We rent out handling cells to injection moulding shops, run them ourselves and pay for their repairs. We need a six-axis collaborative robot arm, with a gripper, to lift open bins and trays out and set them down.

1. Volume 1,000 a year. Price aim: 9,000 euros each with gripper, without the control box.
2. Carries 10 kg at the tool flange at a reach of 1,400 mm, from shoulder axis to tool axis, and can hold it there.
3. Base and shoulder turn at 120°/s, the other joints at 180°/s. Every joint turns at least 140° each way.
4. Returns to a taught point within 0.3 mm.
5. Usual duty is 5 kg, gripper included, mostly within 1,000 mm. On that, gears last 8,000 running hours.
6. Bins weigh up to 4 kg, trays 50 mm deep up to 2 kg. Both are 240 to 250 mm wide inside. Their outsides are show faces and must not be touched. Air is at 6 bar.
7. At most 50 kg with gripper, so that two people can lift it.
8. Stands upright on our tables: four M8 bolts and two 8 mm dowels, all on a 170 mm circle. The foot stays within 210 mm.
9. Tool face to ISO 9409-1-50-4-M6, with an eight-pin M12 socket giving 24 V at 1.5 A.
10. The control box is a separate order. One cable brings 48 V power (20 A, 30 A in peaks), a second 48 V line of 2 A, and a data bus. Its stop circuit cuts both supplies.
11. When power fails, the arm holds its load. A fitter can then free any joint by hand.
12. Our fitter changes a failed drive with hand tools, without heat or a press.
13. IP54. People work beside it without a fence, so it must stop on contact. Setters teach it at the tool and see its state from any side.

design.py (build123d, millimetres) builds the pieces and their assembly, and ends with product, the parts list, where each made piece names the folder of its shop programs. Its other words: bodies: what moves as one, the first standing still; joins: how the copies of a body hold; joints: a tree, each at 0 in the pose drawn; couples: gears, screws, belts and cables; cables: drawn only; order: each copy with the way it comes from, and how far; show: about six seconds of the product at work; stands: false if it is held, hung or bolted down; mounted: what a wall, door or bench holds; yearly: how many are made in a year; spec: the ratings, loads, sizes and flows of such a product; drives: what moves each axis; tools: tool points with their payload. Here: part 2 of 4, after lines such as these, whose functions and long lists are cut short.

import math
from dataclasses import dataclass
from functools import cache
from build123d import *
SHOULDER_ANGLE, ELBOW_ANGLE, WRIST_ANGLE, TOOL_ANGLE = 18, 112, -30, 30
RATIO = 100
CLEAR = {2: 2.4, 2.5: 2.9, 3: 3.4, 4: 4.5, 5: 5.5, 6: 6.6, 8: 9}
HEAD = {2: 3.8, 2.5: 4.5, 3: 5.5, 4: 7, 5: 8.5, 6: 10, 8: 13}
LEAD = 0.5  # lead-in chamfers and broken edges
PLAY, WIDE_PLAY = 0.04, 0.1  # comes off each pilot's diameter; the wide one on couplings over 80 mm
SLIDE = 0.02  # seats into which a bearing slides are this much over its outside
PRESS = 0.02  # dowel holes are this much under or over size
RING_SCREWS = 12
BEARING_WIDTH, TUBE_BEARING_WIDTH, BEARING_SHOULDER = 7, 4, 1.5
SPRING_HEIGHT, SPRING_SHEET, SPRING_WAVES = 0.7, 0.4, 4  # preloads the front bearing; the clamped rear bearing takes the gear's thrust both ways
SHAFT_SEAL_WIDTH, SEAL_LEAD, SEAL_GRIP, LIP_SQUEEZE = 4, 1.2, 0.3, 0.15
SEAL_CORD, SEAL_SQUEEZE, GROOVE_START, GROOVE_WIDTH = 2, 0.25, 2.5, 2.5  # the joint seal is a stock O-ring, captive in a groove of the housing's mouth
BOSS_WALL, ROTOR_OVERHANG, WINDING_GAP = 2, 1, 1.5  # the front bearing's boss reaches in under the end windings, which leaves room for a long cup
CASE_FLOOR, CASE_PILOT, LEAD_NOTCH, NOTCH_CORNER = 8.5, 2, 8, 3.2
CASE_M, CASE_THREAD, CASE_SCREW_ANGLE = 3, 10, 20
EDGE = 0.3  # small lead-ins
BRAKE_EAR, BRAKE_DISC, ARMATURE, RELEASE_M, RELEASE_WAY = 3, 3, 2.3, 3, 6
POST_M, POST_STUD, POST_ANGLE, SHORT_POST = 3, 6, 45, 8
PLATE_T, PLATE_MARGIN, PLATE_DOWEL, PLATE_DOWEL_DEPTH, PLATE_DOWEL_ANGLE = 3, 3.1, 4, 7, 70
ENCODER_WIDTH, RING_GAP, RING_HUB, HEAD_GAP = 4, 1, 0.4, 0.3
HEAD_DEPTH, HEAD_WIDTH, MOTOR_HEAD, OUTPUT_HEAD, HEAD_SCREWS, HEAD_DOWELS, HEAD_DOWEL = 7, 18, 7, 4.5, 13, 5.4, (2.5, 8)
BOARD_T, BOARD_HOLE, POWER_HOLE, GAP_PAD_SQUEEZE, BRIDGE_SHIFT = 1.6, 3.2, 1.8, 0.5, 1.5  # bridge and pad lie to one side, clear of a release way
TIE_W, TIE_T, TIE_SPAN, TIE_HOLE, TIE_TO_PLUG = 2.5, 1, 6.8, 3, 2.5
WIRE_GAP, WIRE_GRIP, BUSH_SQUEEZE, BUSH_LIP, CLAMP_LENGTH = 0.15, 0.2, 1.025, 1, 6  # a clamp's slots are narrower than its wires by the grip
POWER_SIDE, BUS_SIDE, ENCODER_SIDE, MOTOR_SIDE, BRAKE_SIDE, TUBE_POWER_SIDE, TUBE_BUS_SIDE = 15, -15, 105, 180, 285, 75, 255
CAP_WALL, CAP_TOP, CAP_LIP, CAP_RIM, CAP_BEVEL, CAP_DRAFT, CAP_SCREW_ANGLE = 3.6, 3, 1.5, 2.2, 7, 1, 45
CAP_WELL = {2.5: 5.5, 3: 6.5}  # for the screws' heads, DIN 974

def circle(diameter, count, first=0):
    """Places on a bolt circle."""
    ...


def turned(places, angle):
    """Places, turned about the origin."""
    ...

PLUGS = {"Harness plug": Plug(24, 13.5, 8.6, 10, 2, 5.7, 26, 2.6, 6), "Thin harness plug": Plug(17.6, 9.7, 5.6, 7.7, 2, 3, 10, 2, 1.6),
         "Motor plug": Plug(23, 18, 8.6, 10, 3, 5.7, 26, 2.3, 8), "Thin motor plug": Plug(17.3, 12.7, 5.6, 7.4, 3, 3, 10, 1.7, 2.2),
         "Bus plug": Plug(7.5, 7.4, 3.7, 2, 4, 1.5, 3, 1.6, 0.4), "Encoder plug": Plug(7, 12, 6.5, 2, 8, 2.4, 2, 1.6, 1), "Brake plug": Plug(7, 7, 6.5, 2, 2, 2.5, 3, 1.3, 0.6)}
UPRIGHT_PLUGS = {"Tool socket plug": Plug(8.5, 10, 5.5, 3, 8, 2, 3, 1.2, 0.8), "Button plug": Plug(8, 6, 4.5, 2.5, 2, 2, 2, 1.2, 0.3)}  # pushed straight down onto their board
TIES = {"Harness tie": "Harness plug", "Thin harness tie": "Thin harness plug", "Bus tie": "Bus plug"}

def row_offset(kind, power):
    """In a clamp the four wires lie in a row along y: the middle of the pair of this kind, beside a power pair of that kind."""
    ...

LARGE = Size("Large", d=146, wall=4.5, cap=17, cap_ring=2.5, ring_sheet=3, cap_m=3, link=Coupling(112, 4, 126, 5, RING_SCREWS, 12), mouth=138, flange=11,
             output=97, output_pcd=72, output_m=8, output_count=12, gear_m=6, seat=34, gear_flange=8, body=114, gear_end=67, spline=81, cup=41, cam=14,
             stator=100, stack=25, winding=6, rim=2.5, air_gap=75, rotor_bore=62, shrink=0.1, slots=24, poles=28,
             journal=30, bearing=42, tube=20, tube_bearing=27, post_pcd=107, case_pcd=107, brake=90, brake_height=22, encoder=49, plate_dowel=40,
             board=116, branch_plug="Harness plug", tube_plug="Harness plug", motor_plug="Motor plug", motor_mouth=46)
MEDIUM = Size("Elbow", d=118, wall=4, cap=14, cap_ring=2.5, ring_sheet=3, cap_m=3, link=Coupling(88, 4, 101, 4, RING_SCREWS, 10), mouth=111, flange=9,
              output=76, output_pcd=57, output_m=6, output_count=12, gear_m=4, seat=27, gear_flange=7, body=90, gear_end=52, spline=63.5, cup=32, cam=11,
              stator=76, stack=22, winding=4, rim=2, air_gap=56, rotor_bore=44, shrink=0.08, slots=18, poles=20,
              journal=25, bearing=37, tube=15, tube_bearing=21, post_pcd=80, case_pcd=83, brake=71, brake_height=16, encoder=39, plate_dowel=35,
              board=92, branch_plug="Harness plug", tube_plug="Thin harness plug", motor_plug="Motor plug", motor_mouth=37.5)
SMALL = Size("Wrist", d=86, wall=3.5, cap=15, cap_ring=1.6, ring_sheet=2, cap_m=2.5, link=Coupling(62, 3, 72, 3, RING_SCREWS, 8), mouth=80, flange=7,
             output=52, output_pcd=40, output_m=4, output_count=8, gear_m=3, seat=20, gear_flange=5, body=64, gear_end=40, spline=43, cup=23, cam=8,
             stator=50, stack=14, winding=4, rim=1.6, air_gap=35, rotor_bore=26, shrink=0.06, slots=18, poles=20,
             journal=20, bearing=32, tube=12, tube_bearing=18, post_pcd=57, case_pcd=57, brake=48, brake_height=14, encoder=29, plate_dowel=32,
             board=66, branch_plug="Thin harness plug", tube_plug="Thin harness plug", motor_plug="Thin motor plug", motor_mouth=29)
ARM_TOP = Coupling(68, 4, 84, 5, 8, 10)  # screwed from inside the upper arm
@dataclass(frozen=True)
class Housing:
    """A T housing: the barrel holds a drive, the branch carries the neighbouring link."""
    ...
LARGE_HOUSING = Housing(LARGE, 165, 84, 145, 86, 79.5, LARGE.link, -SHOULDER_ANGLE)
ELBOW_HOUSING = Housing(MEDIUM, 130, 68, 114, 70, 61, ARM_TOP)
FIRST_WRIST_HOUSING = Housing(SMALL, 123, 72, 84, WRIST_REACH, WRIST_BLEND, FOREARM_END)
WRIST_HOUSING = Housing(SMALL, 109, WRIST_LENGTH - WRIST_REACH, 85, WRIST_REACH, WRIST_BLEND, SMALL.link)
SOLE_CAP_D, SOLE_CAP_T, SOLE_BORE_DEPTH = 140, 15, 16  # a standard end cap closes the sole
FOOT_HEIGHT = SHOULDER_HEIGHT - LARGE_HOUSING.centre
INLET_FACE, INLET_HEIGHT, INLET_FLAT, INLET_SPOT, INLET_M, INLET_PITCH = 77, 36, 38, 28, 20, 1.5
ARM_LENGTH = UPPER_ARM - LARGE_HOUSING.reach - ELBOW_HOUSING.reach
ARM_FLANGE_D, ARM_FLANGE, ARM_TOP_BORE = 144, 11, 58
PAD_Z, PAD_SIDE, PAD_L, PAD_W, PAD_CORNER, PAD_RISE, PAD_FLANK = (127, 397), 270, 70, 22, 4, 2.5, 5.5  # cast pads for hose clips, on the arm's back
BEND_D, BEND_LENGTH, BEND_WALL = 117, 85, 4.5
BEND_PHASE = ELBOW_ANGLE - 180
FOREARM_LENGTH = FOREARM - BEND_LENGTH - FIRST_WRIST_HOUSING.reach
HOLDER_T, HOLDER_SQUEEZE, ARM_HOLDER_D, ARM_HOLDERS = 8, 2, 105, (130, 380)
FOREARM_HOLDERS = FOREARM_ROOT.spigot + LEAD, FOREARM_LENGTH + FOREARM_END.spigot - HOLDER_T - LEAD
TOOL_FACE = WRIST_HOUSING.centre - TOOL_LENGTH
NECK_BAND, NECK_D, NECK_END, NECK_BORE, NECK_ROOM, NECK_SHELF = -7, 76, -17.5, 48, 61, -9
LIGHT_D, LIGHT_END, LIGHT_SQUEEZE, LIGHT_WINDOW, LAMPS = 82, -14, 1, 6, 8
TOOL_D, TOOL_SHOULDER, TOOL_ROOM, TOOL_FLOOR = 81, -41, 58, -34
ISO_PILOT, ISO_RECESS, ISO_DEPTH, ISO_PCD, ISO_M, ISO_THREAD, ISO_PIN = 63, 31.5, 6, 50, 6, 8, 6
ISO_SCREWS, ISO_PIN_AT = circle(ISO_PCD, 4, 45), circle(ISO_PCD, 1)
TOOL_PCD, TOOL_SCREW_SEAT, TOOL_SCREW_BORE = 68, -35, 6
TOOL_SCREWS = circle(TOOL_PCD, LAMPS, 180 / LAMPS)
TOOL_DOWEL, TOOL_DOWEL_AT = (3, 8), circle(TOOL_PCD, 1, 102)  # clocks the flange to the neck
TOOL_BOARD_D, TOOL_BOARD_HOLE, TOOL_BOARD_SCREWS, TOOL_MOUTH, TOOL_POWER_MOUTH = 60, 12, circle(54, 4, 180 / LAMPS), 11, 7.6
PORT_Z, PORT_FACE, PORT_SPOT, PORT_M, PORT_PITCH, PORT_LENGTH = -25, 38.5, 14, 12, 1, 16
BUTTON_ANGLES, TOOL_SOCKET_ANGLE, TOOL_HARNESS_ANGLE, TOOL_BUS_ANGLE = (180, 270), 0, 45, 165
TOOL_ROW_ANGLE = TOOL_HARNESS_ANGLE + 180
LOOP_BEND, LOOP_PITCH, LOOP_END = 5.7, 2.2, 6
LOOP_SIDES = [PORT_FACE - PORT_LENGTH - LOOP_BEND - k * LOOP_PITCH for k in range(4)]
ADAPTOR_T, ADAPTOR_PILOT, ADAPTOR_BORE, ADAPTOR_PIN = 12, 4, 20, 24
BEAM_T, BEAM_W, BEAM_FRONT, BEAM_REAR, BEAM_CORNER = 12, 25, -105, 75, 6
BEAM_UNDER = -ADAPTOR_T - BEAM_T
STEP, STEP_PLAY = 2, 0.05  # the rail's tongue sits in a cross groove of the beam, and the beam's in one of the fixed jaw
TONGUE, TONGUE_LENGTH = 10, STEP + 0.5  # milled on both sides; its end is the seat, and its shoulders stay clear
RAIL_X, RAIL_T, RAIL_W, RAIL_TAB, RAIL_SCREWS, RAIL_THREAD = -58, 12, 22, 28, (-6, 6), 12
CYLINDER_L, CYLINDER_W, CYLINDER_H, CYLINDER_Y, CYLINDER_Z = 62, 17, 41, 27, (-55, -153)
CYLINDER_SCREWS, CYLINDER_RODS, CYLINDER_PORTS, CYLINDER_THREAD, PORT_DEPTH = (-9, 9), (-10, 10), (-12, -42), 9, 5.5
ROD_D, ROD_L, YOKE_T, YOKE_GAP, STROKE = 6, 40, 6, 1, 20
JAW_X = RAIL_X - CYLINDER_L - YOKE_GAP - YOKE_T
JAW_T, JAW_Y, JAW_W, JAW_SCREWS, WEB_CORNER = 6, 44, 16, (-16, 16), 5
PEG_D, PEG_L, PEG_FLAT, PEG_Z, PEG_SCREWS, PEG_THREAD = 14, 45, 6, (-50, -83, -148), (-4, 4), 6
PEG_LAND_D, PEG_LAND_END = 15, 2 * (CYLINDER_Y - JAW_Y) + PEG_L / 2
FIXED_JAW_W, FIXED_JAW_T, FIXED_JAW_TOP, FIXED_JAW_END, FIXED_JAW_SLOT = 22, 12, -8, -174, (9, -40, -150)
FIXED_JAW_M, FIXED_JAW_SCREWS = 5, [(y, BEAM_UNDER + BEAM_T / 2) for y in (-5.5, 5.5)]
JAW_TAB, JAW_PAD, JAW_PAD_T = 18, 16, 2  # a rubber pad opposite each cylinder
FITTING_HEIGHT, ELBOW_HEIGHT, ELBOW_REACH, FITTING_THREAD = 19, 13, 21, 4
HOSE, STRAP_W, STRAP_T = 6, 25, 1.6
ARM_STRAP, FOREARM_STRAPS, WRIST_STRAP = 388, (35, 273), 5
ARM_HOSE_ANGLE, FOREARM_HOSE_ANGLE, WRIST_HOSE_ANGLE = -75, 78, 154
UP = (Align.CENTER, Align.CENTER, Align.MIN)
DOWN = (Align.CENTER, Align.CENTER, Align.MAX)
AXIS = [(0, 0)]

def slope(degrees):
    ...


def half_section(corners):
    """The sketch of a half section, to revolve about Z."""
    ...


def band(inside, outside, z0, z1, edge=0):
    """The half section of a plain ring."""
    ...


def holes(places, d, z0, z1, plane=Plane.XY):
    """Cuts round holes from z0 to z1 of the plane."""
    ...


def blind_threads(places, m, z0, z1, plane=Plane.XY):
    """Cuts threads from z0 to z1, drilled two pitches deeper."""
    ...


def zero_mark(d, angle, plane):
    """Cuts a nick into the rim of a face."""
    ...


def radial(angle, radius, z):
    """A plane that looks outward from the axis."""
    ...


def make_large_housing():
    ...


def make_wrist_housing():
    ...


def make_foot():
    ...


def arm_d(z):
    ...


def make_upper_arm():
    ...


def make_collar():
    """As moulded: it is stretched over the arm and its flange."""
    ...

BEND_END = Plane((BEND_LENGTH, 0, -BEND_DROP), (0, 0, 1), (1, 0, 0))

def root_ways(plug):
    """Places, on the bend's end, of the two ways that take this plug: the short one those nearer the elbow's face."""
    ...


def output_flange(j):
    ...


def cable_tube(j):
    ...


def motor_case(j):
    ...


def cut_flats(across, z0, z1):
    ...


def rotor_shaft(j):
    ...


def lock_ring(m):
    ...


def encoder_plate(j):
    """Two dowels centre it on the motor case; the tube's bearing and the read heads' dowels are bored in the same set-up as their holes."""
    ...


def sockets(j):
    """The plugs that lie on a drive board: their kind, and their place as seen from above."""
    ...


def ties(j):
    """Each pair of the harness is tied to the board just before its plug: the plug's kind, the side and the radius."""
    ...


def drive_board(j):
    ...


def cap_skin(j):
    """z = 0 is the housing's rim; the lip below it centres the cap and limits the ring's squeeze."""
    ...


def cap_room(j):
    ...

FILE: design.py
def cap_pin(j):
    """A screw's hole and the well for its head."""
    well, seat = CAP_WELL[j.cap_m] / 2, j.cap_grip - CAP_LIP
    with BuildPart() as pin:
        revolve(half_section([(0, -CAP_LIP), (CLEAR[j.cap_m] / 2, -CAP_LIP), (CLEAR[j.cap_m] / 2 + 0.06, seat), (well, seat), (well + (j.cap + 1 - seat) * slope(0.7), j.cap + 1), (0, j.cap + 1)]), Axis.Z)
    return pin.part


def cap(j):
    with BuildPart() as part:
        add(cap_skin(j))
        add(cap_room(j), mode=Mode.SUBTRACT)
        pin = cap_pin(j)
        with Locations(*j.cap_screws):
            add(pin, mode=Mode.SUBTRACT)
    return part.part


def cap_ring_section(j):
    """As cut from the sheet: the cap squeezes it to the width that is seen."""
    extra = (j.ring_sheet - j.cap_ring) / 2
    return [(j.cap_pilot / 2, -extra), (j.d / 2 - 0.1, -extra), (j.d / 2 - 0.1, j.cap_ring + extra), (j.cap_pilot / 2, j.cap_ring + extra)]


def cap_ring(j):
    with BuildPart() as ring:
        revolve(half_section(cap_ring_section(j)), Axis.Z)
    return ring.part


def make_large_output_flange():
    return output_flange(LARGE)


def make_elbow_output_flange():
    return output_flange(MEDIUM)


def make_wrist_output_flange():
    return output_flange(SMALL)


def make_large_cable_tube():
    return cable_tube(LARGE)


def make_elbow_cable_tube():
    return cable_tube(MEDIUM)


def make_wrist_cable_tube():
    return cable_tube(SMALL)


def make_large_motor_case():
    return motor_case(LARGE)


def make_elbow_motor_case():
    return motor_case(MEDIUM)


def make_wrist_motor_case():
    return motor_case(SMALL)


def make_large_rotor_shaft():
    return rotor_shaft(LARGE)


def make_elbow_rotor_shaft():
    return rotor_shaft(MEDIUM)


def make_wrist_rotor_shaft():
    return rotor_shaft(SMALL)


def make_large_shaft_lock_ring():
    return lock_ring(LARGE.lock)


def make_elbow_shaft_lock_ring():
    return lock_ring(MEDIUM.lock)


def make_wrist_shaft_lock_ring():
    return lock_ring(SMALL.lock)


def make_large_tube_lock_ring():
    return lock_ring(LARGE.tube)


def make_elbow_tube_lock_ring():
    return lock_ring(MEDIUM.tube)


def make_wrist_tube_lock_ring():
    return lock_ring(SMALL.tube)


def make_large_encoder_plate():
    return encoder_plate(LARGE)


def make_elbow_encoder_plate():
    return encoder_plate(MEDIUM)


def make_wrist_encoder_plate():
    return encoder_plate(SMALL)


def make_large_drive_board():
    return drive_board(LARGE)


def make_elbow_drive_board():
    return drive_board(MEDIUM)


def make_wrist_drive_board():
    return drive_board(SMALL)


def make_large_cap():
    return cap(LARGE)


def make_elbow_cap():
    return cap(MEDIUM)


def make_wrist_cap():
    return cap(SMALL)


def make_large_cap_ring():
    return cap_ring(LARGE)


def make_elbow_cap_ring():
    return cap_ring(MEDIUM)


def make_wrist_cap_ring():
    return cap_ring(SMALL)


# Tool end

NECK_SECTION = [
    (SMALL.link.pilot / 2, 0, LEAD), (SMALL.d / 2, 0, LEAD), (SMALL.d / 2, NECK_BAND, LEAD), ((NECK_D - PLAY) / 2, NECK_BAND), ((NECK_D - PLAY) / 2, NECK_END, EDGE),
    (NECK_ROOM / 2, NECK_END, LEAD), (NECK_ROOM / 2, NECK_SHELF), (NECK_BORE / 2, NECK_SHELF), (NECK_BORE / 2, -SMALL.link.spigot - 1), (SMALL.link.pilot / 2, -SMALL.link.spigot - 1)]
NECK_THREAD, NECK_DOWEL, TOOL_THREAD = 6, 5, 8.5


def make_tool_neck():
    with BuildPart() as neck:
        revolve(half_section(NECK_SECTION), Axis.Z)
        blind_threads(SMALL.link_screws, SMALL.m, 0, -NECK_THREAD)
        holes(SMALL.link.dowel(), SMALL.m + PRESS, 0, -NECK_DOWEL)
        blind_threads(TOOL_SCREWS, 3, NECK_END, NECK_END + TOOL_THREAD)
        holes(TOOL_DOWEL_AT, TOOL_DOWEL[0] - PRESS, NECK_END, NECK_END + TOOL_DOWEL[1] / 2)
        zero_mark(SMALL.d, 180, Plane.XY)
        holes(TOOL_BOARD_SCREWS, 2.5, NECK_SHELF, -SMALL.link.spigot - 1)
        with Locations((0, 0, NECK_END)), PolarLocations((NECK_D + NECK_ROOM) / 4, LAMPS):  # a window for each lamp
            Box(12, LIGHT_WINDOW, NECK_SHELF - NECK_END, align=UP, mode=Mode.SUBTRACT)
    return neck.part


LIGHT_TOP, LIGHT_BOTTOM = NECK_BAND + LIGHT_SQUEEZE / 2, LIGHT_END - LIGHT_SQUEEZE / 2
LIGHT_SECTION = [(NECK_D / 2 + 0.1, LIGHT_TOP), (LIGHT_D / 2, LIGHT_TOP), (LIGHT_D / 2 - 0.12, LIGHT_BOTTOM), (NECK_D / 2 + 0.22, LIGHT_BOTTOM)]


def make_light_ring():
    """Translucent silicone, as moulded: squeezed between neck and flange, it seals the lamps' windows."""
    with BuildPart() as ring:
        revolve(half_section(LIGHT_SECTION), Axis.Z)
    return ring.part


TOOL_SECTION = [
    (0, TOOL_FLOOR), (TOOL_ROOM / 2, TOOL_FLOOR), (TOOL_ROOM / 2, NECK_END, LEAD), (NECK_D / 2, NECK_END), (NECK_D / 2, LIGHT_END, EDGE), (TOOL_D / 2, LIGHT_END, LEAD),
    (TOOL_D / 2, TOOL_SHOULDER, 1), ((ISO_PILOT - PLAY) / 2, TOOL_SHOULDER), ((ISO_PILOT - PLAY) / 2, TOOL_FACE, LEAD), (ISO_RECESS / 2, TOOL_FACE, LEAD),
    (ISO_RECESS / 2, TOOL_FACE + ISO_DEPTH), (0, TOOL_FACE + ISO_DEPTH)]


def make_tool_flange():
    with BuildPart() as flange:
        revolve(half_section(TOOL_SECTION), Axis.Z)
        blind_threads(ISO_SCREWS, ISO_M, TOOL_FACE, TOOL_FACE + ISO_THREAD)
        holes(ISO_PIN_AT, ISO_PIN, TOOL_FACE, TOOL_FACE + ISO_THREAD)
        holes(TOOL_SCREWS, CLEAR[3], TOOL_SCREW_SEAT, NECK_END)
        holes(TOOL_SCREWS, TOOL_SCREW_BORE, TOOL_FACE, TOOL_SCREW_SEAT)
        holes(TOOL_DOWEL_AT, TOOL_DOWEL[0] + PRESS, NECK_END, NECK_END - TOOL_DOWEL[1] / 2 - 0.5)
        for angle in (*BUTTON_ANGLES, TOOL_SOCKET_ANGLE):
            holes(AXIS, PORT_SPOT, 0, 3, radial(angle, PORT_FACE, PORT_Z))
            holes(AXIS, PORT_M, 0, -12, radial(angle, PORT_FACE, PORT_Z))
    return flange.part


def make_tool_board():
    with BuildPart() as board:
        revolve(band(TOOL_BOARD_HOLE, TOOL_BOARD_D, 0, BOARD_T), Axis.Z)
        holes([(x, -y) for x, y in TOOL_BOARD_SCREWS], 2.7, 0, BOARD_T)
    return board.part


# Bought pieces of a joint
# Gears, motors and brakes have the sizes that the housings leave room for, near stock sizes but built to order


def roller_track(j):
    """Middle and half diagonal of the crossed rollers."""
    return j.output / 2 + 0.15, (j.flange + LEAD + j.gear_split) / 2, j.m - 0.8


def gear_flange_holes(j):
    """Cuts the holes for the gear screws, and the notches that the link screws pass."""
    holes(j.gear_screws, CLEAR[j.gear_m], j.gear_split, j.seat)
    with BuildSketch(Plane.XY.offset(j.gear_split)) as notches:
        with PolarLocations(j.link.pcd / 2 + 3, RING_SCREWS):
            SlotCenterToCenter(6, j.access)
    extrude(notches.sketch, amount=j.gear_flange, mode=Mode.SUBTRACT)


def bearing_outer_ring(j):
    """The gear screws clamp its flange, with the circular spline's, to the housing's web."""
    r, z, half = roller_track(j)
    body = (j.body - PLAY) / 2
    with BuildPart() as ring:
        revolve(half_section([(r + 0.15, j.flange + LEAD), (body, j.flange + LEAD, LEAD), (body, j.gear_split), (j.land / 2, j.gear_split), (j.land / 2, j.ring_split),
                         (r + 0.15, j.ring_split), (r + 0.15, z + half - 0.15), (r + half, z), (r + 0.15, z - half + 0.15)]), Axis.Z)
        gear_flange_holes(j)
    return ring.part


def bearing_rollers(j):
    """The crossed rollers, drawn as the ring that they fill"""
    r, z, half = roller_track(j)
    with BuildPart() as rollers:
        revolve(half_section([(r - half + 0.06, z), (r, z - half + 0.03), (r + half, z), (r, z + half - 0.03)]), Axis.Z)
    return rollers.part


def bearing_inner_ring(j):
    """The flexspline's cup is sunk into its back. Its bore takes the shaft seal, and lets the wave generator's lock ring pass."""
    r, z, half = roller_track(j)
    seal, way = j.shaft_seal / 2, j.shaft_seal / 2 - 0.75
    with BuildPart() as ring:
        revolve(half_section([(seal, j.face, LEAD), ((j.output - PLAY) / 2, j.face, LEAD), ((j.output - PLAY) / 2, z - half + 0.17), (r - half, z), ((j.output - PLAY) / 2, z + half - 0.17),
                         ((j.output - PLAY) / 2, j.gear_split - LEAD), (j.spline / 2, j.gear_split - LEAD), (j.spline / 2, j.cup_start), (j.seal_boss / 2, j.cup_start),
                         (j.seal_boss / 2, j.gear_split + 1), (way, j.gear_split + 1), (way, j.gear_split), (seal, j.gear_split)]), Axis.Z)
        holes(j.output_screws, j.output_m, j.face, j.output_thread)
    return ring.part


def flexspline(j):
    r, bottom, way = j.spline / 2, j.cup_start, (j.seal_boss + PLAY) / 2
    with BuildPart() as cup:
        revolve(half_section([(way, bottom), (r - 0.6, bottom, 0.6), (r - 0.6, j.cam_start), (r, j.cam_start), (r, j.cam_end), (r - 1.2, j.cam_end),
                         (r - 1.2, bottom + 0.7, 0.4), (r - 4, bottom + 0.7), (r - 4, bottom + 2.5), (way, bottom + 2.5)]), Axis.Z)
    return cup.part


def circular_spline(j):
    """With the mounting flange, and the rear wall that seats the shaft's front bearing on its wave spring."""
    r, body, pilot, spigot = j.spline / 2, (j.body - PLAY) / 2, j.gear_end + CASE_PILOT, roller_track(j)[0] + 0.14
    pocket, shoulder, spring = (j.bearing + SLIDE) / 2, j.bearing / 2 - BEARING_SHOULDER, j.front_bearing - SPRING_HEIGHT
    boss, top = j.bearing / 2 + BOSS_WALL, j.front_bearing + BEARING_WIDTH
    with BuildPart() as ring:
        revolve(half_section([(r + 2, j.gear_split), (spigot, j.gear_split), (spigot, j.ring_split), (j.land / 2, j.ring_split), (j.land / 2, j.seat), (body, j.seat),
                         (body, j.gear_end, LEAD), (j.stator / 2, j.gear_end), (j.stator / 2, pilot, LEAD), (boss, pilot), (boss, top), (pocket, top, LEAD), (pocket, spring), (shoulder, spring),
                         (shoulder, j.cam_end + 1), (r + 0.1, j.cam_end + 1), (r + 0.1, j.cam_start), (r + 2, j.cam_start)]), Axis.Z)
        gear_flange_holes(j)
        holes(j.case_screws, CASE_M, j.gear_end - CASE_THREAD, j.gear_end)
    return ring.part


def flatted_bore(d, across, z0, z1):
    """Cuts a bore with two flats."""
    with BuildSketch(Plane.XY.offset(z0)) as bore:
        Circle(d / 2)
        Rectangle(d + 1, across, mode=Mode.INTERSECT)
    extrude(bore.sketch, amount=z1 - z0, mode=Mode.SUBTRACT)


def wave_generator(j):
    """The oval cam with its thin ball bearing; a lock ring clamps its hub against the front bearing."""
    r = j.spline / 2 - 1.25
    with BuildPart() as cam:
        with BuildSketch(Plane.XY.offset(j.cam_start)):
            Ellipse(r, r - j.spline / RATIO)
        extrude(amount=j.cam)
        revolve(band(j.flats - 2, j.hub, j.cam_end, j.front_bearing), Axis.Z)
        for z in (j.cam_start, j.cam_end - 1):
            revolve(band(1.66 * r, 1.84 * r, z, z + 1), Axis.Z, mode=Mode.SUBTRACT)  # the balls' track
        flatted_bore(j.neck, j.flats, j.cam_start, j.front_bearing)
    return cam.part


def stator(j):
    with BuildPart() as stack:
        revolve(band(j.air_gap, j.stator, j.stack_start, j.stack_end, 0.3), Axis.Z)
        with Locations((0, 0, j.stack_start)), PolarLocations(j.air_gap / 2, j.slots):
            Box(2.4, 1.2, j.stack, align=UP, mode=Mode.SUBTRACT)  # slot mouths
    return stack.part


def windings(j):
    inside, outside = j.air_gap + 2.6, j.stator - 2 * j.rim
    with BuildPart() as coils:
        for z in (j.stack_start - j.winding, j.stack_end):
            revolve(band(inside, outside, z, z + j.winding, 0.8), Axis.Z)
        with Locations((0, 0, j.stack_start - j.winding), (0, 0, j.stack_end + j.winding)), PolarLocations((inside + outside) / 4, j.slots, 180 / j.slots):
            Box((outside - inside) / 2 + 2, 0.8, 1.5 * j.winding, mode=Mode.SUBTRACT)  # between the coils
    return coils.part


def rotor(j):
    outside, start = j.air_gap - 1.2, j.stack_start - ROTOR_OVERHANG
    with BuildPart() as ring:
        revolve(band(j.rotor_bore, outside, start, j.rotor_end, 0.3), Axis.Z)
        with Locations((0, 0, start)), PolarLocations(outside / 2, j.poles):
            Box((outside - j.rotor_bore) / 2, 0.5, j.rotor_end - start, align=UP, mode=Mode.SUBTRACT)  # between the magnets
    return ring.part


def ball_track(bore, outside):
    """Radius of the ring that the balls fill, their own, and the thickness of the bearing's rings."""
    return (bore + outside) / 4, round(0.145 * (outside - bore), 1), round(0.16 * (outside - bore), 1)


def ball_inner_ring(bore, outside, width):
    track, ball, thick = ball_track(bore, outside)
    with BuildPart() as ring:
        revolve(band(bore, bore + 2 * thick, 0, width, width / 25), Axis.Z)
        with Locations((0, 0, width / 2)):
            Torus(track, ball + 0.03, mode=Mode.SUBTRACT)
    return ring.part


def ball_outer_ring(bore, outside, width):
    """Balls and seals are drawn as one with it"""
    track, ball, thick = ball_track(bore, outside)
    inside, race, edge = bore / 2 + thick + 0.05, outside / 2 - thick, width / 25
    with BuildPart() as ring:
        revolve(half_section([(inside, EDGE), (race, EDGE), (race, 0), (outside / 2, 0, edge), (outside / 2, width, edge), (race, width), (race, width - EDGE), (inside, width - EDGE)]), Axis.Z)
        with Locations((0, 0, width / 2)):
            Torus(track, ball)
    return ring.part


def shaft_bearing(j):
    return j.journal, j.bearing, BEARING_WIDTH


def tube_bearing(j):
    return j.tube, j.tube_bearing, TUBE_BEARING_WIDTH


def wave_spring(j):
    rise = (SPRING_HEIGHT - SPRING_SHEET) / 2
    edges = [Edge.make_spline([(x, y, rise + rise * math.cos(SPRING_WAVES * math.atan2(y, x))) for x, y in circle(d, 36)], periodic=True) for d in (j.bearing - 5.6, j.bearing - 0.4)]
    with BuildPart() as spring:
        extrude(Face.make_surface_from_curves(*edges), amount=SPRING_SHEET, dir=(0, 0, 1))
    return spring.part


def brake_body(j):
    """Counter plate with four ears, armature, and the pot with coil and springs. Two screws turned into the armature release it by hand."""
    z, r, bore, clamp = j.case_end, j.brake / 2, j.hub / 2 + 1, j.bearing / 2 - BEARING_SHOULDER
    armature, top = z + BRAKE_EAR + BRAKE_DISC, z + j.brake_height
    gap = armature + ARMATURE
    with BuildPart() as brake:
        revolve(half_section([(clamp, z), (r, z), (r, gap), (r - 1, gap), (r - 1, gap + 0.4), (r, gap + 0.4), (r, top, LEAD), (bore, top),
                         (bore, armature), (r - 2, armature), (r - 2, z + BRAKE_EAR), (clamp, z + BRAKE_EAR)]), Axis.Z)
        with BuildSketch(Plane.XY.offset(z)):
            with PolarLocations(j.case_pcd / 2 - 5, 4, CASE_SCREW_ANGLE):
                SlotCenterToCenter(10, 6.6)
        extrude(amount=BRAKE_EAR)
        holes(j.case_screws, CLEAR[CASE_M], z, z + BRAKE_EAR)
        holes(j.release_screws, CLEAR[RELEASE_M], gap, top)
        holes(j.release_screws, RELEASE_M, armature, gap)
    return brake.part


def brake_hub(j):
    """It is clamped between the rear bearing and the encoder's ring; the disc slides on its flats."""
    z = j.rear_bearing + BEARING_WIDTH
    with BuildPart() as hub:
        revolve(band(j.flats - 2, j.hub, z, j.motor_ring), Axis.Z)
        flatted_bore(j.neck, j.flats, z, j.motor_ring)
        cut_flats(j.hub - 2, z + 1, j.motor_ring)
    return hub.part


def brake_disc(j):
    z = j.case_end + BRAKE_EAR
    with BuildPart() as disc:
        revolve(band(j.journal, j.brake - 5, z + 0.05, z + BRAKE_DISC - 0.05), Axis.Z)
        flatted_bore(j.hub + PLAY, j.hub - 2 + PLAY, z, z + BRAKE_DISC)
    return disc.part


def motor_encoder_ring(j):
    with BuildPart() as ring:
        revolve(band(j.ring_seat, j.encoder, 0, ENCODER_WIDTH, EDGE), Axis.Z)
    return ring.part


def output_encoder_ring(j):
    """Its hub bears on the inner ring of the tube's bearing."""
    bore, hub, r = j.tube / 2, j.tube / 2 + 1, j.encoder / 2
    with BuildPart() as ring:
        revolve(half_section([(bore, -RING_HUB), (hub, -RING_HUB), (hub, 0), (r, 0, EDGE), (r, ENCODER_WIDTH, EDGE), (bore, ENCODER_WIDTH)]), Axis.Z)
    return ring.part


def read_head(height, hole):
    with BuildPart() as head:
        Box(HEAD_DEPTH, HEAD_WIDTH, height, align=UP)
        chamfer(head.edges().filter_by(Axis.Z), 1)
        holes(circle(HEAD_SCREWS, 2, 90), hole, 0, height)
        holes(circle(HEAD_DOWELS, 2, 90), HEAD_DOWEL[0] + PRESS, 0, height)
    return head.part


def lip_seal(shaft, bore, width):
    """As moulded: a steel insert in the outer band, a back at z = 0, and a thin lip without a spring, which rests lightly on the shaft."""
    lip, outside, band_t = shaft / 2 - LIP_SQUEEZE, (bore + SEAL_GRIP) / 2, (bore - shaft) / 6
    with BuildPart() as seal:
        revolve(half_section([(lip + 0.6, 0), (outside, 0, EDGE), (outside, width), (outside - band_t, width), (outside - band_t, 0.7), (lip + 0.9, 0.7),
                         (lip + 0.35, width - 0.6), (lip, width - 0.6)]), Axis.Z)
    return seal.part


def joint_seal(j):
    """As moulded: the groove's floor squeezes it onto the flange's greased rim, and holds it while the rim turns."""
    with BuildPart() as ring:
        Torus((j.land + SEAL_CORD) / 2, SEAL_CORD / 2)
    return ring.part


def shaft_seal(j):
    """Pressed into the gear's output, with its lip toward the grease, which it keeps out of the hollow shaft."""
    return lip_seal(j.nose, j.shaft_seal, SHAFT_SEAL_WIDTH)


def gap_pad_size(j):
    return math.floor(j.plate_d / 2 - j.pad_start) - 5, round(0.3 * j.board) + 6, SHORT_POST + GAP_PAD_SQUEEZE


def gap_pad(j):
    """As cut: squeezed under the bridge, it leads the board's heat by plate and pillars to the case."""
    with BuildPart() as pad:
        Box(*gap_pad_size(j), align=(Align.MIN, Align.CENTER, Align.MIN))
    return pad.part


def cable_tie(kind):
    """Passes through the board and holds a pair of wires on its saddle, so that neither twist nor pull reaches the plug."""
    p = PLUGS[kind]
    wires = BOARD_T + p.height / 2
    top = wires + p.wire / 2 + TIE_T
    with BuildPart() as tie:
        with BuildSketch(Plane.YZ):
            with Locations((0, -TIE_T)):
                RectangleRounded(TIE_SPAN + TIE_T, top + TIE_T, TIE_T, align=(Align.CENTER, Align.MIN))
            Rectangle(TIE_SPAN - TIE_T, BOARD_T, align=(Align.CENTER, Align.MIN), mode=Mode.SUBTRACT)
            with Locations((0, wires)):
                SlotOverall(2 * p.wire + 0.2, p.wire, mode=Mode.SUBTRACT)
        extrude(amount=TIE_W / 2, both=True)
        with Locations((0, 0, top)):
            Box(TIE_W, 4, 2.5, align=UP)  # head
    return tie.part


def grommet(j):
    """As moulded: the bore squeezes it. It is slit, and goes round the leads once their plugs are through; the slit is left out"""
    r = j.tube_bore / 2
    with BuildPart() as bush:
        revolve(half_section([(r - 1, BUSH_LIP, 0.4), (r + 1, BUSH_LIP), (r + 1, 0), (BUSH_SQUEEZE * r, 0), (BUSH_SQUEEZE * r, -2, 0.3), (r - 1, -2)]), Axis.Z)
    return bush.part


def harness_clamp(j):
    """As moulded: the output flange's bore squeezes it shut on the four wires, so that they twist only between it and the board's ties. It is slit like the grommet"""
    r = j.tube_bore / 2
    with BuildPart() as insert:
        revolve(half_section([(0, -BUSH_LIP), (r + 1, -BUSH_LIP), (r + 1, 0), (BUSH_SQUEEZE * r, 0), (BUSH_SQUEEZE * r, CLAMP_LENGTH, LEAD), (0, CLAMP_LENGTH)]), Axis.Z)
        with BuildSketch():
            for kind in (j.tube_plug, "Bus plug"):
                with Locations((0, row_offset(kind, j.tube_plug))):
                    SlotCenterToCenter(PLUGS[kind].wire + WIRE_GAP, PLUGS[kind].wire - WIRE_GRIP, rotation=90)
        extrude(amount=CLAMP_LENGTH, both=True, mode=Mode.SUBTRACT)
    return insert.part


def pillar(length):
    with BuildPart() as post:
        with BuildSketch():
            RegularPolygon(2.75, 6, major_radius=False, rotation=30)
        extrude(amount=length)
        Cylinder(POST_M / 2, POST_STUD, align=DOWN)
        holes(AXIS, POST_M, length - POST_STUD, length)
    return post.part


def plug(kind):
    """A keyed wire-to-board plug and the socket that it latches in, drawn as one piece"""
    p = (PLUGS | UPRIGHT_PLUGS)[kind]
    wall, onward = round(0.15 * p.height, 1), (Align.MIN, Align.CENTER, Align.MIN)
    with BuildPart() as pair:
        with Locations((p.nose, 0, 0)):
            Box(p.length - p.nose, p.width, p.height, align=onward)
        with Locations((0, 0, wall)):
            Box(p.nose, p.width - 2 * wall, p.height - 2 * wall, align=onward)
        with Locations((p.nose / 3, 0, p.height - wall)):
            Box(2 * p.nose / 3, 3, wall, align=onward)  # latch
    return pair.part


@cache
def screw(m, length):
    """ISO 4762."""
    with BuildPart() as bolt:
        revolve(half_section([(0, -length), (m / 2, -length, 0.12 * m), (m / 2, 0), (HEAD[m] / 2, 0), (HEAD[m] / 2, m, 0.08 * m), (0, m)]), Axis.Z)
        with BuildSketch(Plane.XY.offset(m)):
            RegularPolygon({2: 1.5, 2.5: 2, 3: 2.5, 8: 6}.get(m, m - 1) / 2, 6, major_radius=False)
        extrude(amount=-0.55 * m, mode=Mode.SUBTRACT)
    return bolt.part


def make_sole_cap():
    """Pressed steel in a rubber coat, which the bore squeezes"""
    r = SOLE_CAP_D / 2 + 0.02
    with BuildPart() as cover:
        revolve(half_section([(0, 0), (r, 0, LEAD), (r, SOLE_CAP_T, LEAD), (r - 2.5, SOLE_CAP_T), (r - 2.5, 2, 1), (0, 2)]), Axis.Z)
    return cover.part


@cache
def dowel(d, length):
    """ISO 2338."""
    with BuildPart() as pin:
        revolve(half_section([(0, 0), (d / 2, 0, d / 10), (d / 2, length, d / 10), (0, length)]), Axis.Z)
    return pin.part


def make_button():
    with BuildPart() as button:
        revolve(half_section([(0, -PORT_LENGTH), (PORT_M / 2 - 1, -PORT_LENGTH), (PORT_M / 2 - 1, -10), (PORT_M / 2, -10), (PORT_M / 2, 0), (PORT_SPOT / 2 - 0.3, 0),
                         (PORT_SPOT / 2 - 0.3, 2, 0.8), (4.6, 2), (4.6, 1), (4.2, 1), (4.2, 2.2, 0.3), (0, 2.2)]), Axis.Z)
    return button.part


def panel_socket(m, shoulder, length, height, poles):
    with BuildPart() as socket:
        revolve(half_section([(0, -length), (m / 2 - 1, -length), (m / 2 - 1, -9), (m / 2, -9), (m / 2, 0), (shoulder / 2, 0), (shoulder / 2, height, 0.6),
                         (m / 2 - 0.5, height), (m / 2 - 0.5, 1), (m / 2 - 2, 1), (m / 2 - 2, height - 1), (0, height - 1)]), Axis.Z)
        holes(circle(0.45 * m, poles), m / 12, 1, height)
    return socket.part


def make_tool_socket():
    return panel_socket(PORT_M, PORT_SPOT - 0.6, PORT_LENGTH, 5, 8)


def make_base_socket():
    return panel_socket(INLET_M, INLET_SPOT - 2, 14, 16, 6)

# Gripper

ADAPTOR_SECTION = [(ADAPTOR_BORE / 2, -ADAPTOR_T, LEAD), (ISO_PILOT / 2, -ADAPTOR_T, LEAD), (ISO_PILOT / 2, 0, LEAD), ((ISO_RECESS - PLAY) / 2, 0),
                   ((ISO_RECESS - PLAY) / 2, ADAPTOR_PILOT, LEAD), (ADAPTOR_BORE / 2, ADAPTOR_PILOT, LEAD)]


def make_gripper_adaptor():
    with BuildPart() as adaptor:
        revolve(half_section(ADAPTOR_SECTION), Axis.Z)
        holes(ISO_SCREWS, CLEAR[ISO_M], -ADAPTOR_T, 0)
        holes(ISO_PIN_AT, ISO_PIN - PRESS, -ADAPTOR_T, 0)
    return adaptor.part


def inner_corners(sketch):
    """The corners of an outline that a cutter leaves round."""
    face = sketch.face()
    return face.vertices().filter_by(lambda v: sum(face.is_inside((v.X + x, v.Y + y)) for x, y in circle(0.2, 8, 10)) > 4)


def cut_tongue(end):
    """Steps both sides of a plate's end, with a lead-in; the plane lies in the middle of that end, its y across the plate."""
    with BuildSketch(Plane(end.origin, end.y_dir, end.x_dir)) as steps:
        for side in (1, -1):
            corners = [(TONGUE / 2 - EDGE, 0), (TONGUE / 2, -EDGE), (TONGUE / 2, -TONGUE_LENGTH), (TONGUE, -TONGUE_LENGTH), (TONGUE, 0)]
            Polygon(*[(side * x, y) for x, y in corners][::side], align=None)
    extrude(steps.sketch, amount=BEAM_W, both=True, mode=Mode.SUBTRACT)


def beam_outline(stock=0):
    with BuildSketch() as outline:
        with Locations((BEAM_FRONT, 0)):
            Rectangle(BEAM_REAR + STEP + stock - BEAM_FRONT, BEAM_W, align=(Align.MIN, Align.CENTER))
        fillet(outline.vertices().group_by(Axis.X)[0], 1)
        Circle(ISO_PILOT / 2)
        fillet(outline.vertices().filter_by(lambda v: abs(v.X) < ISO_PILOT / 2 and abs(v.Y) > 1), BEAM_CORNER)
    return outline.sketch


BEAM_END = Plane((BEAM_REAR + STEP, 0, 0), (0, 1, 0), (1, 0, 0))
RAIL_TOP = [(RAIL_X + RAIL_T / 2, y) for y in RAIL_SCREWS]
RAIL_SCREW_WELL = 5


def make_gripper_beam():
    with BuildPart() as beam:
        extrude(Pos(0, 0, BEAM_UNDER) * beam_outline(), amount=BEAM_T)
        holes(AXIS, ADAPTOR_BORE, BEAM_UNDER, -ADAPTOR_T)
        holes(ISO_SCREWS, CLEAR[ISO_M], BEAM_UNDER, -ADAPTOR_T)
        holes(ISO_PIN_AT, ISO_PIN + PRESS, BEAM_UNDER, -ADAPTOR_T)
        holes(RAIL_TOP, CLEAR[5], BEAM_UNDER, -ADAPTOR_T)
        holes(RAIL_TOP, HEAD[5] + 1, -ADAPTOR_T - RAIL_SCREW_WELL, -ADAPTOR_T)
        with Locations((RAIL_X + RAIL_T / 2, 0, BEAM_UNDER)):
            Box(TONGUE + STEP_PLAY, 2 * BEAM_W, STEP, align=UP, mode=Mode.SUBTRACT)
        cut_tongue(Plane(Pos(0, 0, BEAM_UNDER + BEAM_T / 2) * BEAM_END.location))
        blind_threads(FIXED_JAW_SCREWS, FIXED_JAW_M, 0, -RAIL_THREAD, BEAM_END)
    return beam.part


def comb(spine, width, top, tab, reach):
    """A bar with a tab for each cylinder; x is the gripper's y, and y its z."""
    end = CYLINDER_Z[-1] - tab / 2
    with BuildSketch() as outline:
        with Locations((spine, (top + end) / 2)):
            Rectangle(width, top - end)
        with Locations(*[((spine + reach) / 2, z) for z in CYLINDER_Z]):
            Rectangle(abs(reach - spine), tab)
        fillet(inner_corners(outline.sketch), WEB_CORNER)
    return outline.sketch


def rail_outline(stock=0):
    return comb(0, RAIL_W, BEAM_UNDER + STEP + stock, RAIL_TAB, CYLINDER_Y + CYLINDER_W / 2)


def jaw_outline():
    return comb(JAW_Y, JAW_W, CYLINDER_Z[0] + CYLINDER_H / 2, CYLINDER_H, CYLINDER_Y - CYLINDER_W / 2)


CYLINDER_HOLES = [(CYLINDER_Y, z + dz) for z in CYLINDER_Z for dz in CYLINDER_SCREWS]
YOKE_HOLES = [(CYLINDER_Y, z + dz) for z in CYLINDER_Z for dz in JAW_SCREWS]
PEG_HOLES = [(JAW_Y + dy, z) for z in PEG_Z for dy in PEG_SCREWS]
RAIL_HEAD = Plane((0, BEAM_UNDER + STEP, RAIL_T / 2), (1, 0, 0), (0, 1, 0))


def make_cylinder_rail():
    with BuildPart() as rail:
        extrude(rail_outline(), amount=RAIL_T)
        holes(CYLINDER_HOLES, CLEAR[4], 0, RAIL_T)
        cut_tongue(RAIL_HEAD)
        blind_threads([(y, 0) for y in RAIL_SCREWS], 5, 0, -RAIL_THREAD, RAIL_HEAD)
    return rail.part


def make_moving_jaw():
    with BuildPart() as jaw:
        extrude(jaw_outline(), amount=JAW_T)
        holes(YOKE_HOLES + PEG_HOLES, CLEAR[3], 0, JAW_T)
    return jaw.part


def fixed_jaw_outline():
    width, top, end = FIXED_JAW_SLOT
    with BuildSketch() as outline:
        with Locations((0, (FIXED_JAW_TOP + FIXED_JAW_END) / 2)):
            RectangleRounded(FIXED_JAW_W, FIXED_JAW_TOP - FIXED_JAW_END, 6)
        with Locations(*[(0, z) for z in CYLINDER_Z]):
            Rectangle(CYLINDER_Y + JAW_TAB / 2, JAW_TAB, align=(Align.MIN, Align.CENTER))
        fillet(inner_corners(outline.sketch), WEB_CORNER)
        with Locations((0, (top + end) / 2)):
            SlotCenterToCenter(top - end, width, rotation=90, mode=Mode.SUBTRACT)
    return outline.sketch


def make_fixed_jaw():
    with BuildPart() as jaw:
        extrude(fixed_jaw_outline(), amount=FIXED_JAW_T)
        with Locations((0, BEAM_UNDER + BEAM_T / 2)):
            Box(2 * FIXED_JAW_W, TONGUE + STEP_PLAY, STEP, align=UP, mode=Mode.SUBTRACT)
        holes(FIXED_JAW_SCREWS, CLEAR[FIXED_JAW_M], 0, FIXED_JAW_T)
    return jaw.part


def make_jaw_pad():
    with BuildPart() as pad:
        Box(JAW_PAD, JAW_PAD, JAW_PAD_T, align=UP)
    return pad.part


PEG_SECTION = [(0, -PEG_L / 2), (PEG_LAND_D / 2, -PEG_L / 2, 1.5), (PEG_LAND_D / 2, PEG_LAND_END - 1.5), (PEG_D / 2, PEG_LAND_END), (PEG_D / 2, PEG_L / 2, 1.5), (0, PEG_L / 2)]
PEG_SEAT = Plane((PEG_FLAT, 0, 0), (0, 0, 1), (1, 0, 0))


def make_peg():
    with BuildPart() as peg:
        revolve(half_section(PEG_SECTION), Axis.Z)
        split(bisect_by=PEG_SEAT, keep=Keep.BOTTOM)
        blind_threads([(dy, 0) for dy in PEG_SCREWS], 3, 0, -PEG_THREAD - 1, PEG_SEAT)
    return peg.part


# The cylinder's origin is the middle of its rear face; ports lie in its top and in its far side
TOP_PORTS = [Location((x, 0, CYLINDER_H / 2)) for x in CYLINDER_PORTS]
SIDE_PORTS = [Location((x, CYLINDER_W / 2, z), (-90, 0, 0)) for x, z in zip(CYLINDER_PORTS, (8, -8))]
ACROSS = Plane.YZ


def make_air_cylinder():
    with BuildPart() as body:
        Box(CYLINDER_L, CYLINDER_W, CYLINDER_H, align=(Align.MAX, Align.CENTER, Align.CENTER))
        chamfer(body.edges().filter_by(Axis.X), 1)
        with Locations(*[(0, -CYLINDER_W / 2, z) for z in CYLINDER_RODS]):
            Box(2 * CYLINDER_L, 4, 3, mode=Mode.SUBTRACT)  # grooves for sensors
        holes([(0, z) for z in CYLINDER_RODS], ROD_D + 0.06, -CYLINDER_L, ROD_L - CYLINDER_L, ACROSS)
        holes([(0, z) for z in CYLINDER_SCREWS], 4, 0, -CYLINDER_THREAD, ACROSS)
        for at in TOP_PORTS + SIDE_PORTS:
            holes(AXIS, 5, 0, -PORT_DEPTH + 0.3, Plane(at))
    return body.part


def make_cylinder_rods():
    """Both rods with their yoke, drawn in."""
    with BuildPart() as rods:
        with Locations((-CYLINDER_L - YOKE_GAP, 0, 0)):
            Box(YOKE_T, CYLINDER_W - 1, CYLINDER_H - 1, align=(Align.MAX, Align.CENTER, Align.CENTER))
        with Locations(*[ACROSS.location * Pos(0, z, -CYLINDER_L - YOKE_GAP) for z in CYLINDER_RODS]):
            Cylinder(ROD_D / 2, ROD_L + YOKE_GAP, align=UP)
        holes([(0, z) for z in JAW_SCREWS], 3, JAW_X - RAIL_X, JAW_X - RAIL_X + YOKE_T, ACROSS)
    return rods.part


def make_straight_fitting():
    with BuildPart() as fitting:
        revolve(half_section([(1.25, -FITTING_THREAD), (2.5, -FITTING_THREAD, LEAD), (2.5, 0), (5.9, 0), (5.9, FITTING_HEIGHT - 2.5, 0.6), (4, FITTING_HEIGHT - 2.5), (4, FITTING_HEIGHT - 1.4),
                         (5, FITTING_HEIGHT - 1.4), (5, FITTING_HEIGHT, 0.3), (HOSE / 2 + 0.1, FITTING_HEIGHT), (HOSE / 2 + 0.1, 5), (1.25, 5)]), Axis.Z)
        with BuildSketch():
            RegularPolygon(6, 6, major_radius=False)
            Circle(4, mode=Mode.SUBTRACT)
        extrude(amount=4)
    return fitting.part


def make_elbow_fitting():
    with BuildPart() as fitting:
        revolve(half_section([(0, -FITTING_THREAD), (2.5, -FITTING_THREAD, LEAD), (2.5, 0), (3.9, 0), (3.9, 4), (5, 4), (5, ELBOW_HEIGHT + 5, 1.5), (0, ELBOW_HEIGHT + 5)]), Axis.Z)
        with BuildSketch():
            RegularPolygon(4, 6, major_radius=False)
        extrude(amount=4)
        with Locations(ACROSS.location * Pos(0, ELBOW_HEIGHT, 0)):
            Cylinder(6.4, ELBOW_REACH - 2.5, align=UP)
            Cylinder(4.8, ELBOW_REACH, align=UP)
        holes([(0, ELBOW_HEIGHT)], HOSE + 0.2, 4, ELBOW_REACH, ACROSS)
        holes([(0, ELBOW_HEIGHT)], 2.4, 0, 4, ACROSS)
        holes(AXIS, 2.5, -FITTING_THREAD, ELBOW_HEIGHT)
    return fitting.part


def make_port_plug():
    """ISO 4026 M5x4."""
    with BuildPart() as screw_plug:
        Cylinder(2.5, 4, align=DOWN)
        with BuildSketch():
            RegularPolygon(1.25, 6, major_radius=False)
        extrude(amount=-2, mode=Mode.SUBTRACT)
    return screw_plug.part


PAD_LIFT = PAD_RISE + 1.2  # over a pad's edges


def strap(d, span=10, lean=0, buckle=False, lift=0):
    """A hook-and-loop strap round a limb and over the hoses, which lie within span degrees of +X, lifted where they cross a pad."""
    r, top = d / 2, d / 2 + 2 * HOSE + 0.6 + lift
    touch = span + math.degrees(math.acos(r / top))
    with BuildSketch(Plane.XY.offset(-STRAP_W)) as inside:
        with BuildLine():
            limb, bundle = CenterArc((0, 0), r, touch, 360 - 2 * touch), CenterArc((0, 0), top, -span, 2 * span)
            Line(bundle @ 1, limb @ 0)
            Line(limb @ 1, bundle @ 0)
        make_face()
        fillet(inside.vertices().group_by(Axis.X)[-1], HOSE)
    with BuildPart() as webbing:
        extrude(offset(inside.sketch, STRAP_T, mode=Mode.PRIVATE), amount=3 * STRAP_W, dir=(0, 0, 1))
        extrude(inside.sketch, amount=3 * STRAP_W, dir=(0, 0, 1), mode=Mode.SUBTRACT)
        with Locations(Rot(0, -lean, 0)):
            Box(2 * d, 2 * d, STRAP_W, align=UP, mode=Mode.INTERSECT)
        if buckle:
            with Locations((top + STRAP_T - 0.8, 0, STRAP_W / 2)):
                Box(3.5, 18, STRAP_W + 6, align=(Align.MIN, Align.CENTER, Align.CENTER))
    return webbing.part


def make_wrist_strap():
    return strap(SMALL.d + 1, span=34, lean=8)

# Where everything stands


@dataclass
class Drive:
    """One of the six joints in its place."""

    name: str
    housing: Housing
    copy: str  # of the housing
    at: Location
    turn: float  # of the output flange against the housing
    fixed: str  # body of the housing
    output: str  # body of the output flange
    row: float  # turn of the harness clamp in the output flange, to suit the way that the leads go on

    size = property(lambda n: n.housing.size)
    out = property(lambda n: n.at * Rot(0, 0, n.turn))
    clamp = property(lambda n: n.out * Rot(0, 0, n.row) * Pos(0, 0, -n.size.link.spigot))
    rotor = property(lambda n: n.name + " rotor")


FLIP = Rot(180, 0, 0)
J1_AT = Pos(0, 0, FOOT_HEIGHT) * Rot(0, 0, 180)
J2_AT = J1_AT * LARGE_HOUSING.face.location * Rot(0, 0, -SHOULDER_ANGLE)
ARM_AT = J2_AT * LARGE_HOUSING.face.location
J3_AT = ARM_AT * Pos(0, 0, ARM_LENGTH) * FLIP * ELBOW_HOUSING.face.location.inverse()
BEND_AT = J3_AT * Rot(0, 0, -BEND_PHASE)
FOREARM_AT = BEND_AT * BEND_END.location * Rot(0, 0, 180)
J4_AT = FOREARM_AT * Pos(0, 0, FOREARM_LENGTH) * FLIP * FIRST_WRIST_HOUSING.face.location.inverse()
J5_AT = J4_AT * Rot(0, 0, WRIST_ANGLE) * WRIST_HOUSING.face.location.inverse()
J6_AT = J5_AT * Rot(0, 0, -90) * WRIST_HOUSING.face.location.inverse()
TOOL_AT = J6_AT * Rot(0, 0, TOOL_ANGLE)
TOOL_BOARD_AT = TOOL_AT * Pos(0, 0, NECK_SHELF) * FLIP
INLET_AT = radial(0, INLET_FACE, INLET_HEIGHT).location

DRIVES = J1, J2, J3, J4, J5, J6 = [
    Drive("base", LARGE_HOUSING, "Large housing-1", J1_AT, 180, "turret", "foot", 0),
    Drive("shoulder", LARGE_HOUSING, "Large housing-2", J2_AT, 0, "upper arm", "turret", SHOULDER_ANGLE + 180),
    Drive("elbow", ELBOW_HOUSING, "Elbow housing-1", J3_AT, 0, "upper arm", "forearm", -BEND_PHASE),
    Drive("wrist 1", FIRST_WRIST_HOUSING, "First wrist housing-1", J4_AT, WRIST_ANGLE, "forearm", "wrist link 1", 180),
    Drive("wrist 2", WRIST_HOUSING, "Wrist housing-1", J5_AT, -90, "wrist link 1", "wrist link 2", 180),
    Drive("wrist 3", WRIST_HOUSING, "Wrist housing-2", J6_AT, TOOL_ANGLE, "wrist link 2", "tool", TOOL_ROW_ANGLE),
]


def spots(places, z, flipped=False):
    return [Pos(x, y, z) * (FLIP if flipped else Location()) for x, y in places]


def on_board(j, kind):
    """The places of a joint's plugs of one kind."""
    return [Pos(0, 0, j.board_z + BOARD_T) * at for name, at in sockets(j) if name == kind]


def on_side(side, radius, z):
    return [Rot(0, 0, side) * Pos(radius, 0, z)]


def tool_lead(kind):
    """The frame in which a pair of the harness goes from the last clamp to its plug on the tool board, and the x at which it comes down."""
    angle = TOOL_BUS_ANGLE if kind == "Bus plug" else TOOL_HARNESS_ANGLE
    (x, y), = turned([(0, row_offset(kind, SMALL.tube_plug))], TOOL_ROW_ANGLE - angle)
    return Rot(0, 0, angle) * Pos(0, y), x


def on_tool_board(kind, mouth):
    return tool_lead(kind)[0] * Pos(mouth, 0, NECK_SHELF - BOARD_T) * FLIP


def loop_end(angle):
    """The middle of the socket in which a port's lead ends."""
    return Rot(0, 0, angle) * Pos(LOOP_END, -LOOP_SIDES[-1], NECK_SHELF - BOARD_T)


def upright(kind, angle):
    p = UPRIGHT_PLUGS[kind]
    return TOOL_AT * loop_end(angle) * Location(Plane((0, -p.height / 2, -p.length), (0, 0, 1), (0, 1, 0)))


def in_way(plug):
    return [BEND_AT * BEND_END.location * Pos(x, y, plug.floor - BEND_LENGTH) * Rot(0, 0, math.copysign(plug.turn, -y)) * FLIP for x, y in root_ways(plug)]


def port(angle):
    return TOOL_AT * radial(angle, PORT_FACE, PORT_Z).location


HERE = [Location()]
# Each piece of a joint: the part that carries it, and its places there. Capitals: the same piece in all sizes.
JOINT_PIECES = {
    "output flange": ("output", lambda j, h: HERE),
    "cable tube": ("output", lambda j, h: HERE),
    "shaft seal": ("output", lambda j, h: spots(AXIS, j.gear_split - SHAFT_SEAL_WIDTH)),
    "tube bearing inner ring": ("output", lambda j, h: spots(AXIS, j.tube_shoulder)),
    "tube lock ring": ("output", lambda j, h: spots(AXIS, j.output_ring + ENCODER_WIDTH)),
    "grommet": ("output", lambda j, h: spots(AXIS, j.tube_end)),
    "harness clamp": ("output", lambda j, h: HERE),
    "flange dowel": ("output", lambda j, h: spots(j.link.dowel(), -4)),
    "link screw": ("output", lambda j, h: spots(j.link_screws, j.flange)),
    "output screw": ("output", lambda j, h: spots(j.output_screws, -j.link.spigot, True)),
    "output bearing inner ring": ("output", lambda j, h: HERE),
    "flexspline": ("output", lambda j, h: HERE),
    "output encoder ring": ("output", lambda j, h: spots(AXIS, j.output_ring)),
    "wave generator": ("rotor", lambda j, h: HERE),
    "rotor shaft": ("rotor", lambda j, h: HERE),
    "rotor": ("rotor", lambda j, h: HERE),
    "shaft bearing inner ring": ("rotor", lambda j, h: spots(AXIS, j.front_bearing) + spots(AXIS, j.rear_bearing)),
    "shaft lock ring": ("rotor", lambda j, h: spots(AXIS, j.cam_start, True) + spots(AXIS, j.motor_ring + ENCODER_WIDTH)),
    "brake hub": ("rotor", lambda j, h: HERE),
    "brake disc": ("rotor", lambda j, h: HERE),
    "motor encoder ring": ("rotor", lambda j, h: spots(AXIS, j.motor_ring)),
    "joint seal": ("fixed", lambda j, h: spots(AXIS, GROOVE_START + GROOVE_WIDTH / 2)),
    "output bearing outer ring": ("fixed", lambda j, h: HERE),
    "output bearing rollers": ("fixed", lambda j, h: HERE),
    "circular spline": ("fixed", lambda j, h: HERE),
    "gear screw": ("fixed", lambda j, h: spots(j.gear_screws, j.gear_split, True)),
    "motor case": ("fixed", lambda j, h: HERE),
    "stator": ("fixed", lambda j, h: HERE),
    "windings": ("fixed", lambda j, h: HERE),
    "shaft bearing outer ring": ("fixed", lambda j, h: spots(AXIS, j.front_bearing) + spots(AXIS, j.rear_bearing)),
    "wave spring": ("fixed", lambda j, h: spots(AXIS, j.front_bearing - SPRING_HEIGHT)),
    "brake": ("fixed", lambda j, h: HERE),
    "case screw": ("fixed", lambda j, h: spots(j.case_screws, j.case_end + BRAKE_EAR)),
    "encoder plate": ("fixed", lambda j, h: spots(AXIS, j.plate)),
    "plate dowel": ("fixed", lambda j, h: spots(j.plate_dowels, j.dowel_foot)),
    "tube bearing outer ring": ("fixed", lambda j, h: spots(AXIS, j.tube_shoulder)),
    "motor read head": ("fixed", lambda j, h: on_side(ENCODER_SIDE, j.head_radius, j.plate - MOTOR_HEAD)),
    "output read head": ("fixed", lambda j, h: on_side(ENCODER_SIDE, j.head_radius, j.plate + PLATE_T)),
    "gap pad": ("fixed", lambda j, h: [Pos(0, BRIDGE_SHIFT) * at for at in on_side(MOTOR_SIDE, j.pad_start, j.plate + PLATE_T)]),
    "drive board": ("fixed", lambda j, h: spots(AXIS, j.board_z)),
    "cap ring": ("fixed", lambda j, h: spots(AXIS, h.length)),
    "cap": ("fixed", lambda j, h: spots(AXIS, h.length)),
    "cap screw": ("fixed", lambda j, h: spots(j.cap_screws, h.length - CAP_LIP + j.cap_grip)),
    "long pillar": ("fixed", lambda j, h: spots(j.posts, j.case_end)),
    "Short pillar": ("fixed", lambda j, h: spots(j.posts, j.plate + PLATE_T)),
    "Read head screw": ("fixed", lambda j, h: spots(j.head_screws, j.plate + PLATE_T + OUTPUT_HEAD)),
    "Read head dowel": ("fixed", lambda j, h: spots(j.head_dowels, j.plate + (PLATE_T - HEAD_DOWEL[1]) / 2)),
    "Board screw": ("fixed", lambda j, h: spots(j.posts, j.board_z + BOARD_T)),
    **{tie: ("fixed", lambda j, h, tied=tied: [on_side(side, radius, j.board_z)[0] for kind, side, radius in ties(j) if kind == tied]) for tie, tied in TIES.items()},
    **{kind: ("fixed", lambda j, h, kind=kind: on_board(j, kind)) for kind in PLUGS},
}


def fitted(size, piece, part):
    """The copies of a piece in all joints of one size, or in all six."""
    carrier, places = JOINT_PIECES[piece]
    frame = lambda n: n.clamp if piece == "harness clamp" else n.out if carrier == "output" else n.at
    return [frame(n) * spot * part for n in DRIVES if size in (n.size, None) for spot in places(n.size, n.housing)]


def named(n, *pieces):
    """The names of the copies of these pieces in joint n."""
    names = []
    for piece in pieces:
        shared = piece[0].isupper()
        counts = [len(JOINT_PIECES[piece][1](other.size, other.housing)) for other in DRIVES[:DRIVES.index(n) + 1] if shared or other.size == n.size]
        names += [f"{piece if shared else n.size.name + ' ' + piece}-{k + 1}" for k in range(sum(counts[:-1]), sum(counts))]
    return names


def each(piece, count):
    return [f"{piece}-{k + 1}" for k in range(count)]


def screw_sizes(j):
    """Thread and length of each ring of screws."""
    link, output, gear, case, cap_screw = {"Large": (20, 25, 18, 60, 12), "Elbow": (16, 20, 14, 55, 12), "Wrist": (12, 14, 10, 45, 10)}[j.name]
    return {"link screw": (j.m, link), "output screw": (j.output_m, output), "gear screw": (j.gear_m, gear), "case screw": (CASE_M, case), "cap screw": (j.cap_m, cap_screw)}


def screwed(j, piece):
    return fitted(j, piece, screw(*screw_sizes(j)[piece]))


def dowel_size(j):
    return j.m, 2 * j.m + 4


GRIPPER_AT = TOOL_AT * Pos(0, 0, TOOL_FACE)
RAIL_AT, JAW_AT, FIXED_JAW_AT = (GRIPPER_AT * ACROSS.offset(x).location for x in (RAIL_X, JAW_X - JAW_T, BEAM_REAR))
UPPER_CYLINDER, LOWER_CYLINDER = CYLINDERS = [GRIPPER_AT * Pos(RAIL_X, CYLINDER_Y, z) for z in CYLINDER_Z]
PEGS = [GRIPPER_AT * Location(Plane((JAW_X - JAW_T - PEG_FLAT, JAW_Y, z), (1, 0, 0), (0, 1, 0))) for z in PEG_Z]
ELBOW_FITTINGS, STRAIGHT_FITTINGS = [UPPER_CYLINDER * at for at in SIDE_PORTS], [LOWER_CYLINDER * at for at in TOP_PORTS]
PORT_PLUGS = [UPPER_CYLINDER * at for at in TOP_PORTS] + [LOWER_CYLINDER * at for at in SIDE_PORTS]
ARM_STRAP_D = arm_d(ARM_STRAP + STRAP_W / 2)
ARM_STRAP_AT = ARM_AT * Rot(0, 0, ARM_HOSE_ANGLE) * Pos(0, 0, ARM_STRAP)
FOREARM_STRAPS_AT = [FOREARM_AT * Rot(0, 0, FOREARM_HOSE_ANGLE) * Pos(0, 0, z) for z in FOREARM_STRAPS]
WRIST_STRAP_AT = J4_AT * Rot(0, 0, WRIST_HOSE_ANGLE) * Pos(0, 0, WRIST_STRAP)

ARM_HOLDERS_AT, FOREARM_HOLDERS_AT = [ARM_AT * Pos(0, 0, z) for z in ARM_HOLDERS], [FOREARM_AT * Pos(0, 0, z) for z in FOREARM_HOLDERS]
ARM_DOWELS = [J2_AT * LARGE_HOUSING.face.location * spots(LARGE.link.dowel(LARGE_HOUSING.phase), -4)[0], J3_AT * ELBOW_HOUSING.face.location * spots(ARM_TOP.dowel(), -5)[0]]

if __name__ == "__main__":
    large_housing, wrist_housing, button_plug = make_large_housing(), make_wrist_housing(), plug("Button plug")
    air_cylinder, cylinder_rods, peg, port_plug = make_air_cylinder(), make_cylinder_rods(), make_peg(), make_port_plug()
    straight_fitting, elbow_fitting = make_straight_fitting(), make_elbow_fitting()
    assembly = Compound(children=[
        Location() * make_foot(),  # Foot-1
        Pos(0, 0, SOLE_BORE_DEPTH - SOLE_CAP_T) * make_sole_cap(),  # Sole cap-1
        INLET_AT * make_base_socket(),  # Base socket-1
        *[at * large_housing for at in (J1_AT, J2_AT)],  # Large housing
        ARM_AT * make_upper_arm(),  # Upper arm-1
        ARM_AT * make_collar(),  # Collar-1
        *[ARM_AT * at * screw(5, 20) for at in spots(LARGE.link.screws(LARGE_HOUSING.phase), ARM_FLANGE)],  # Arm root screw
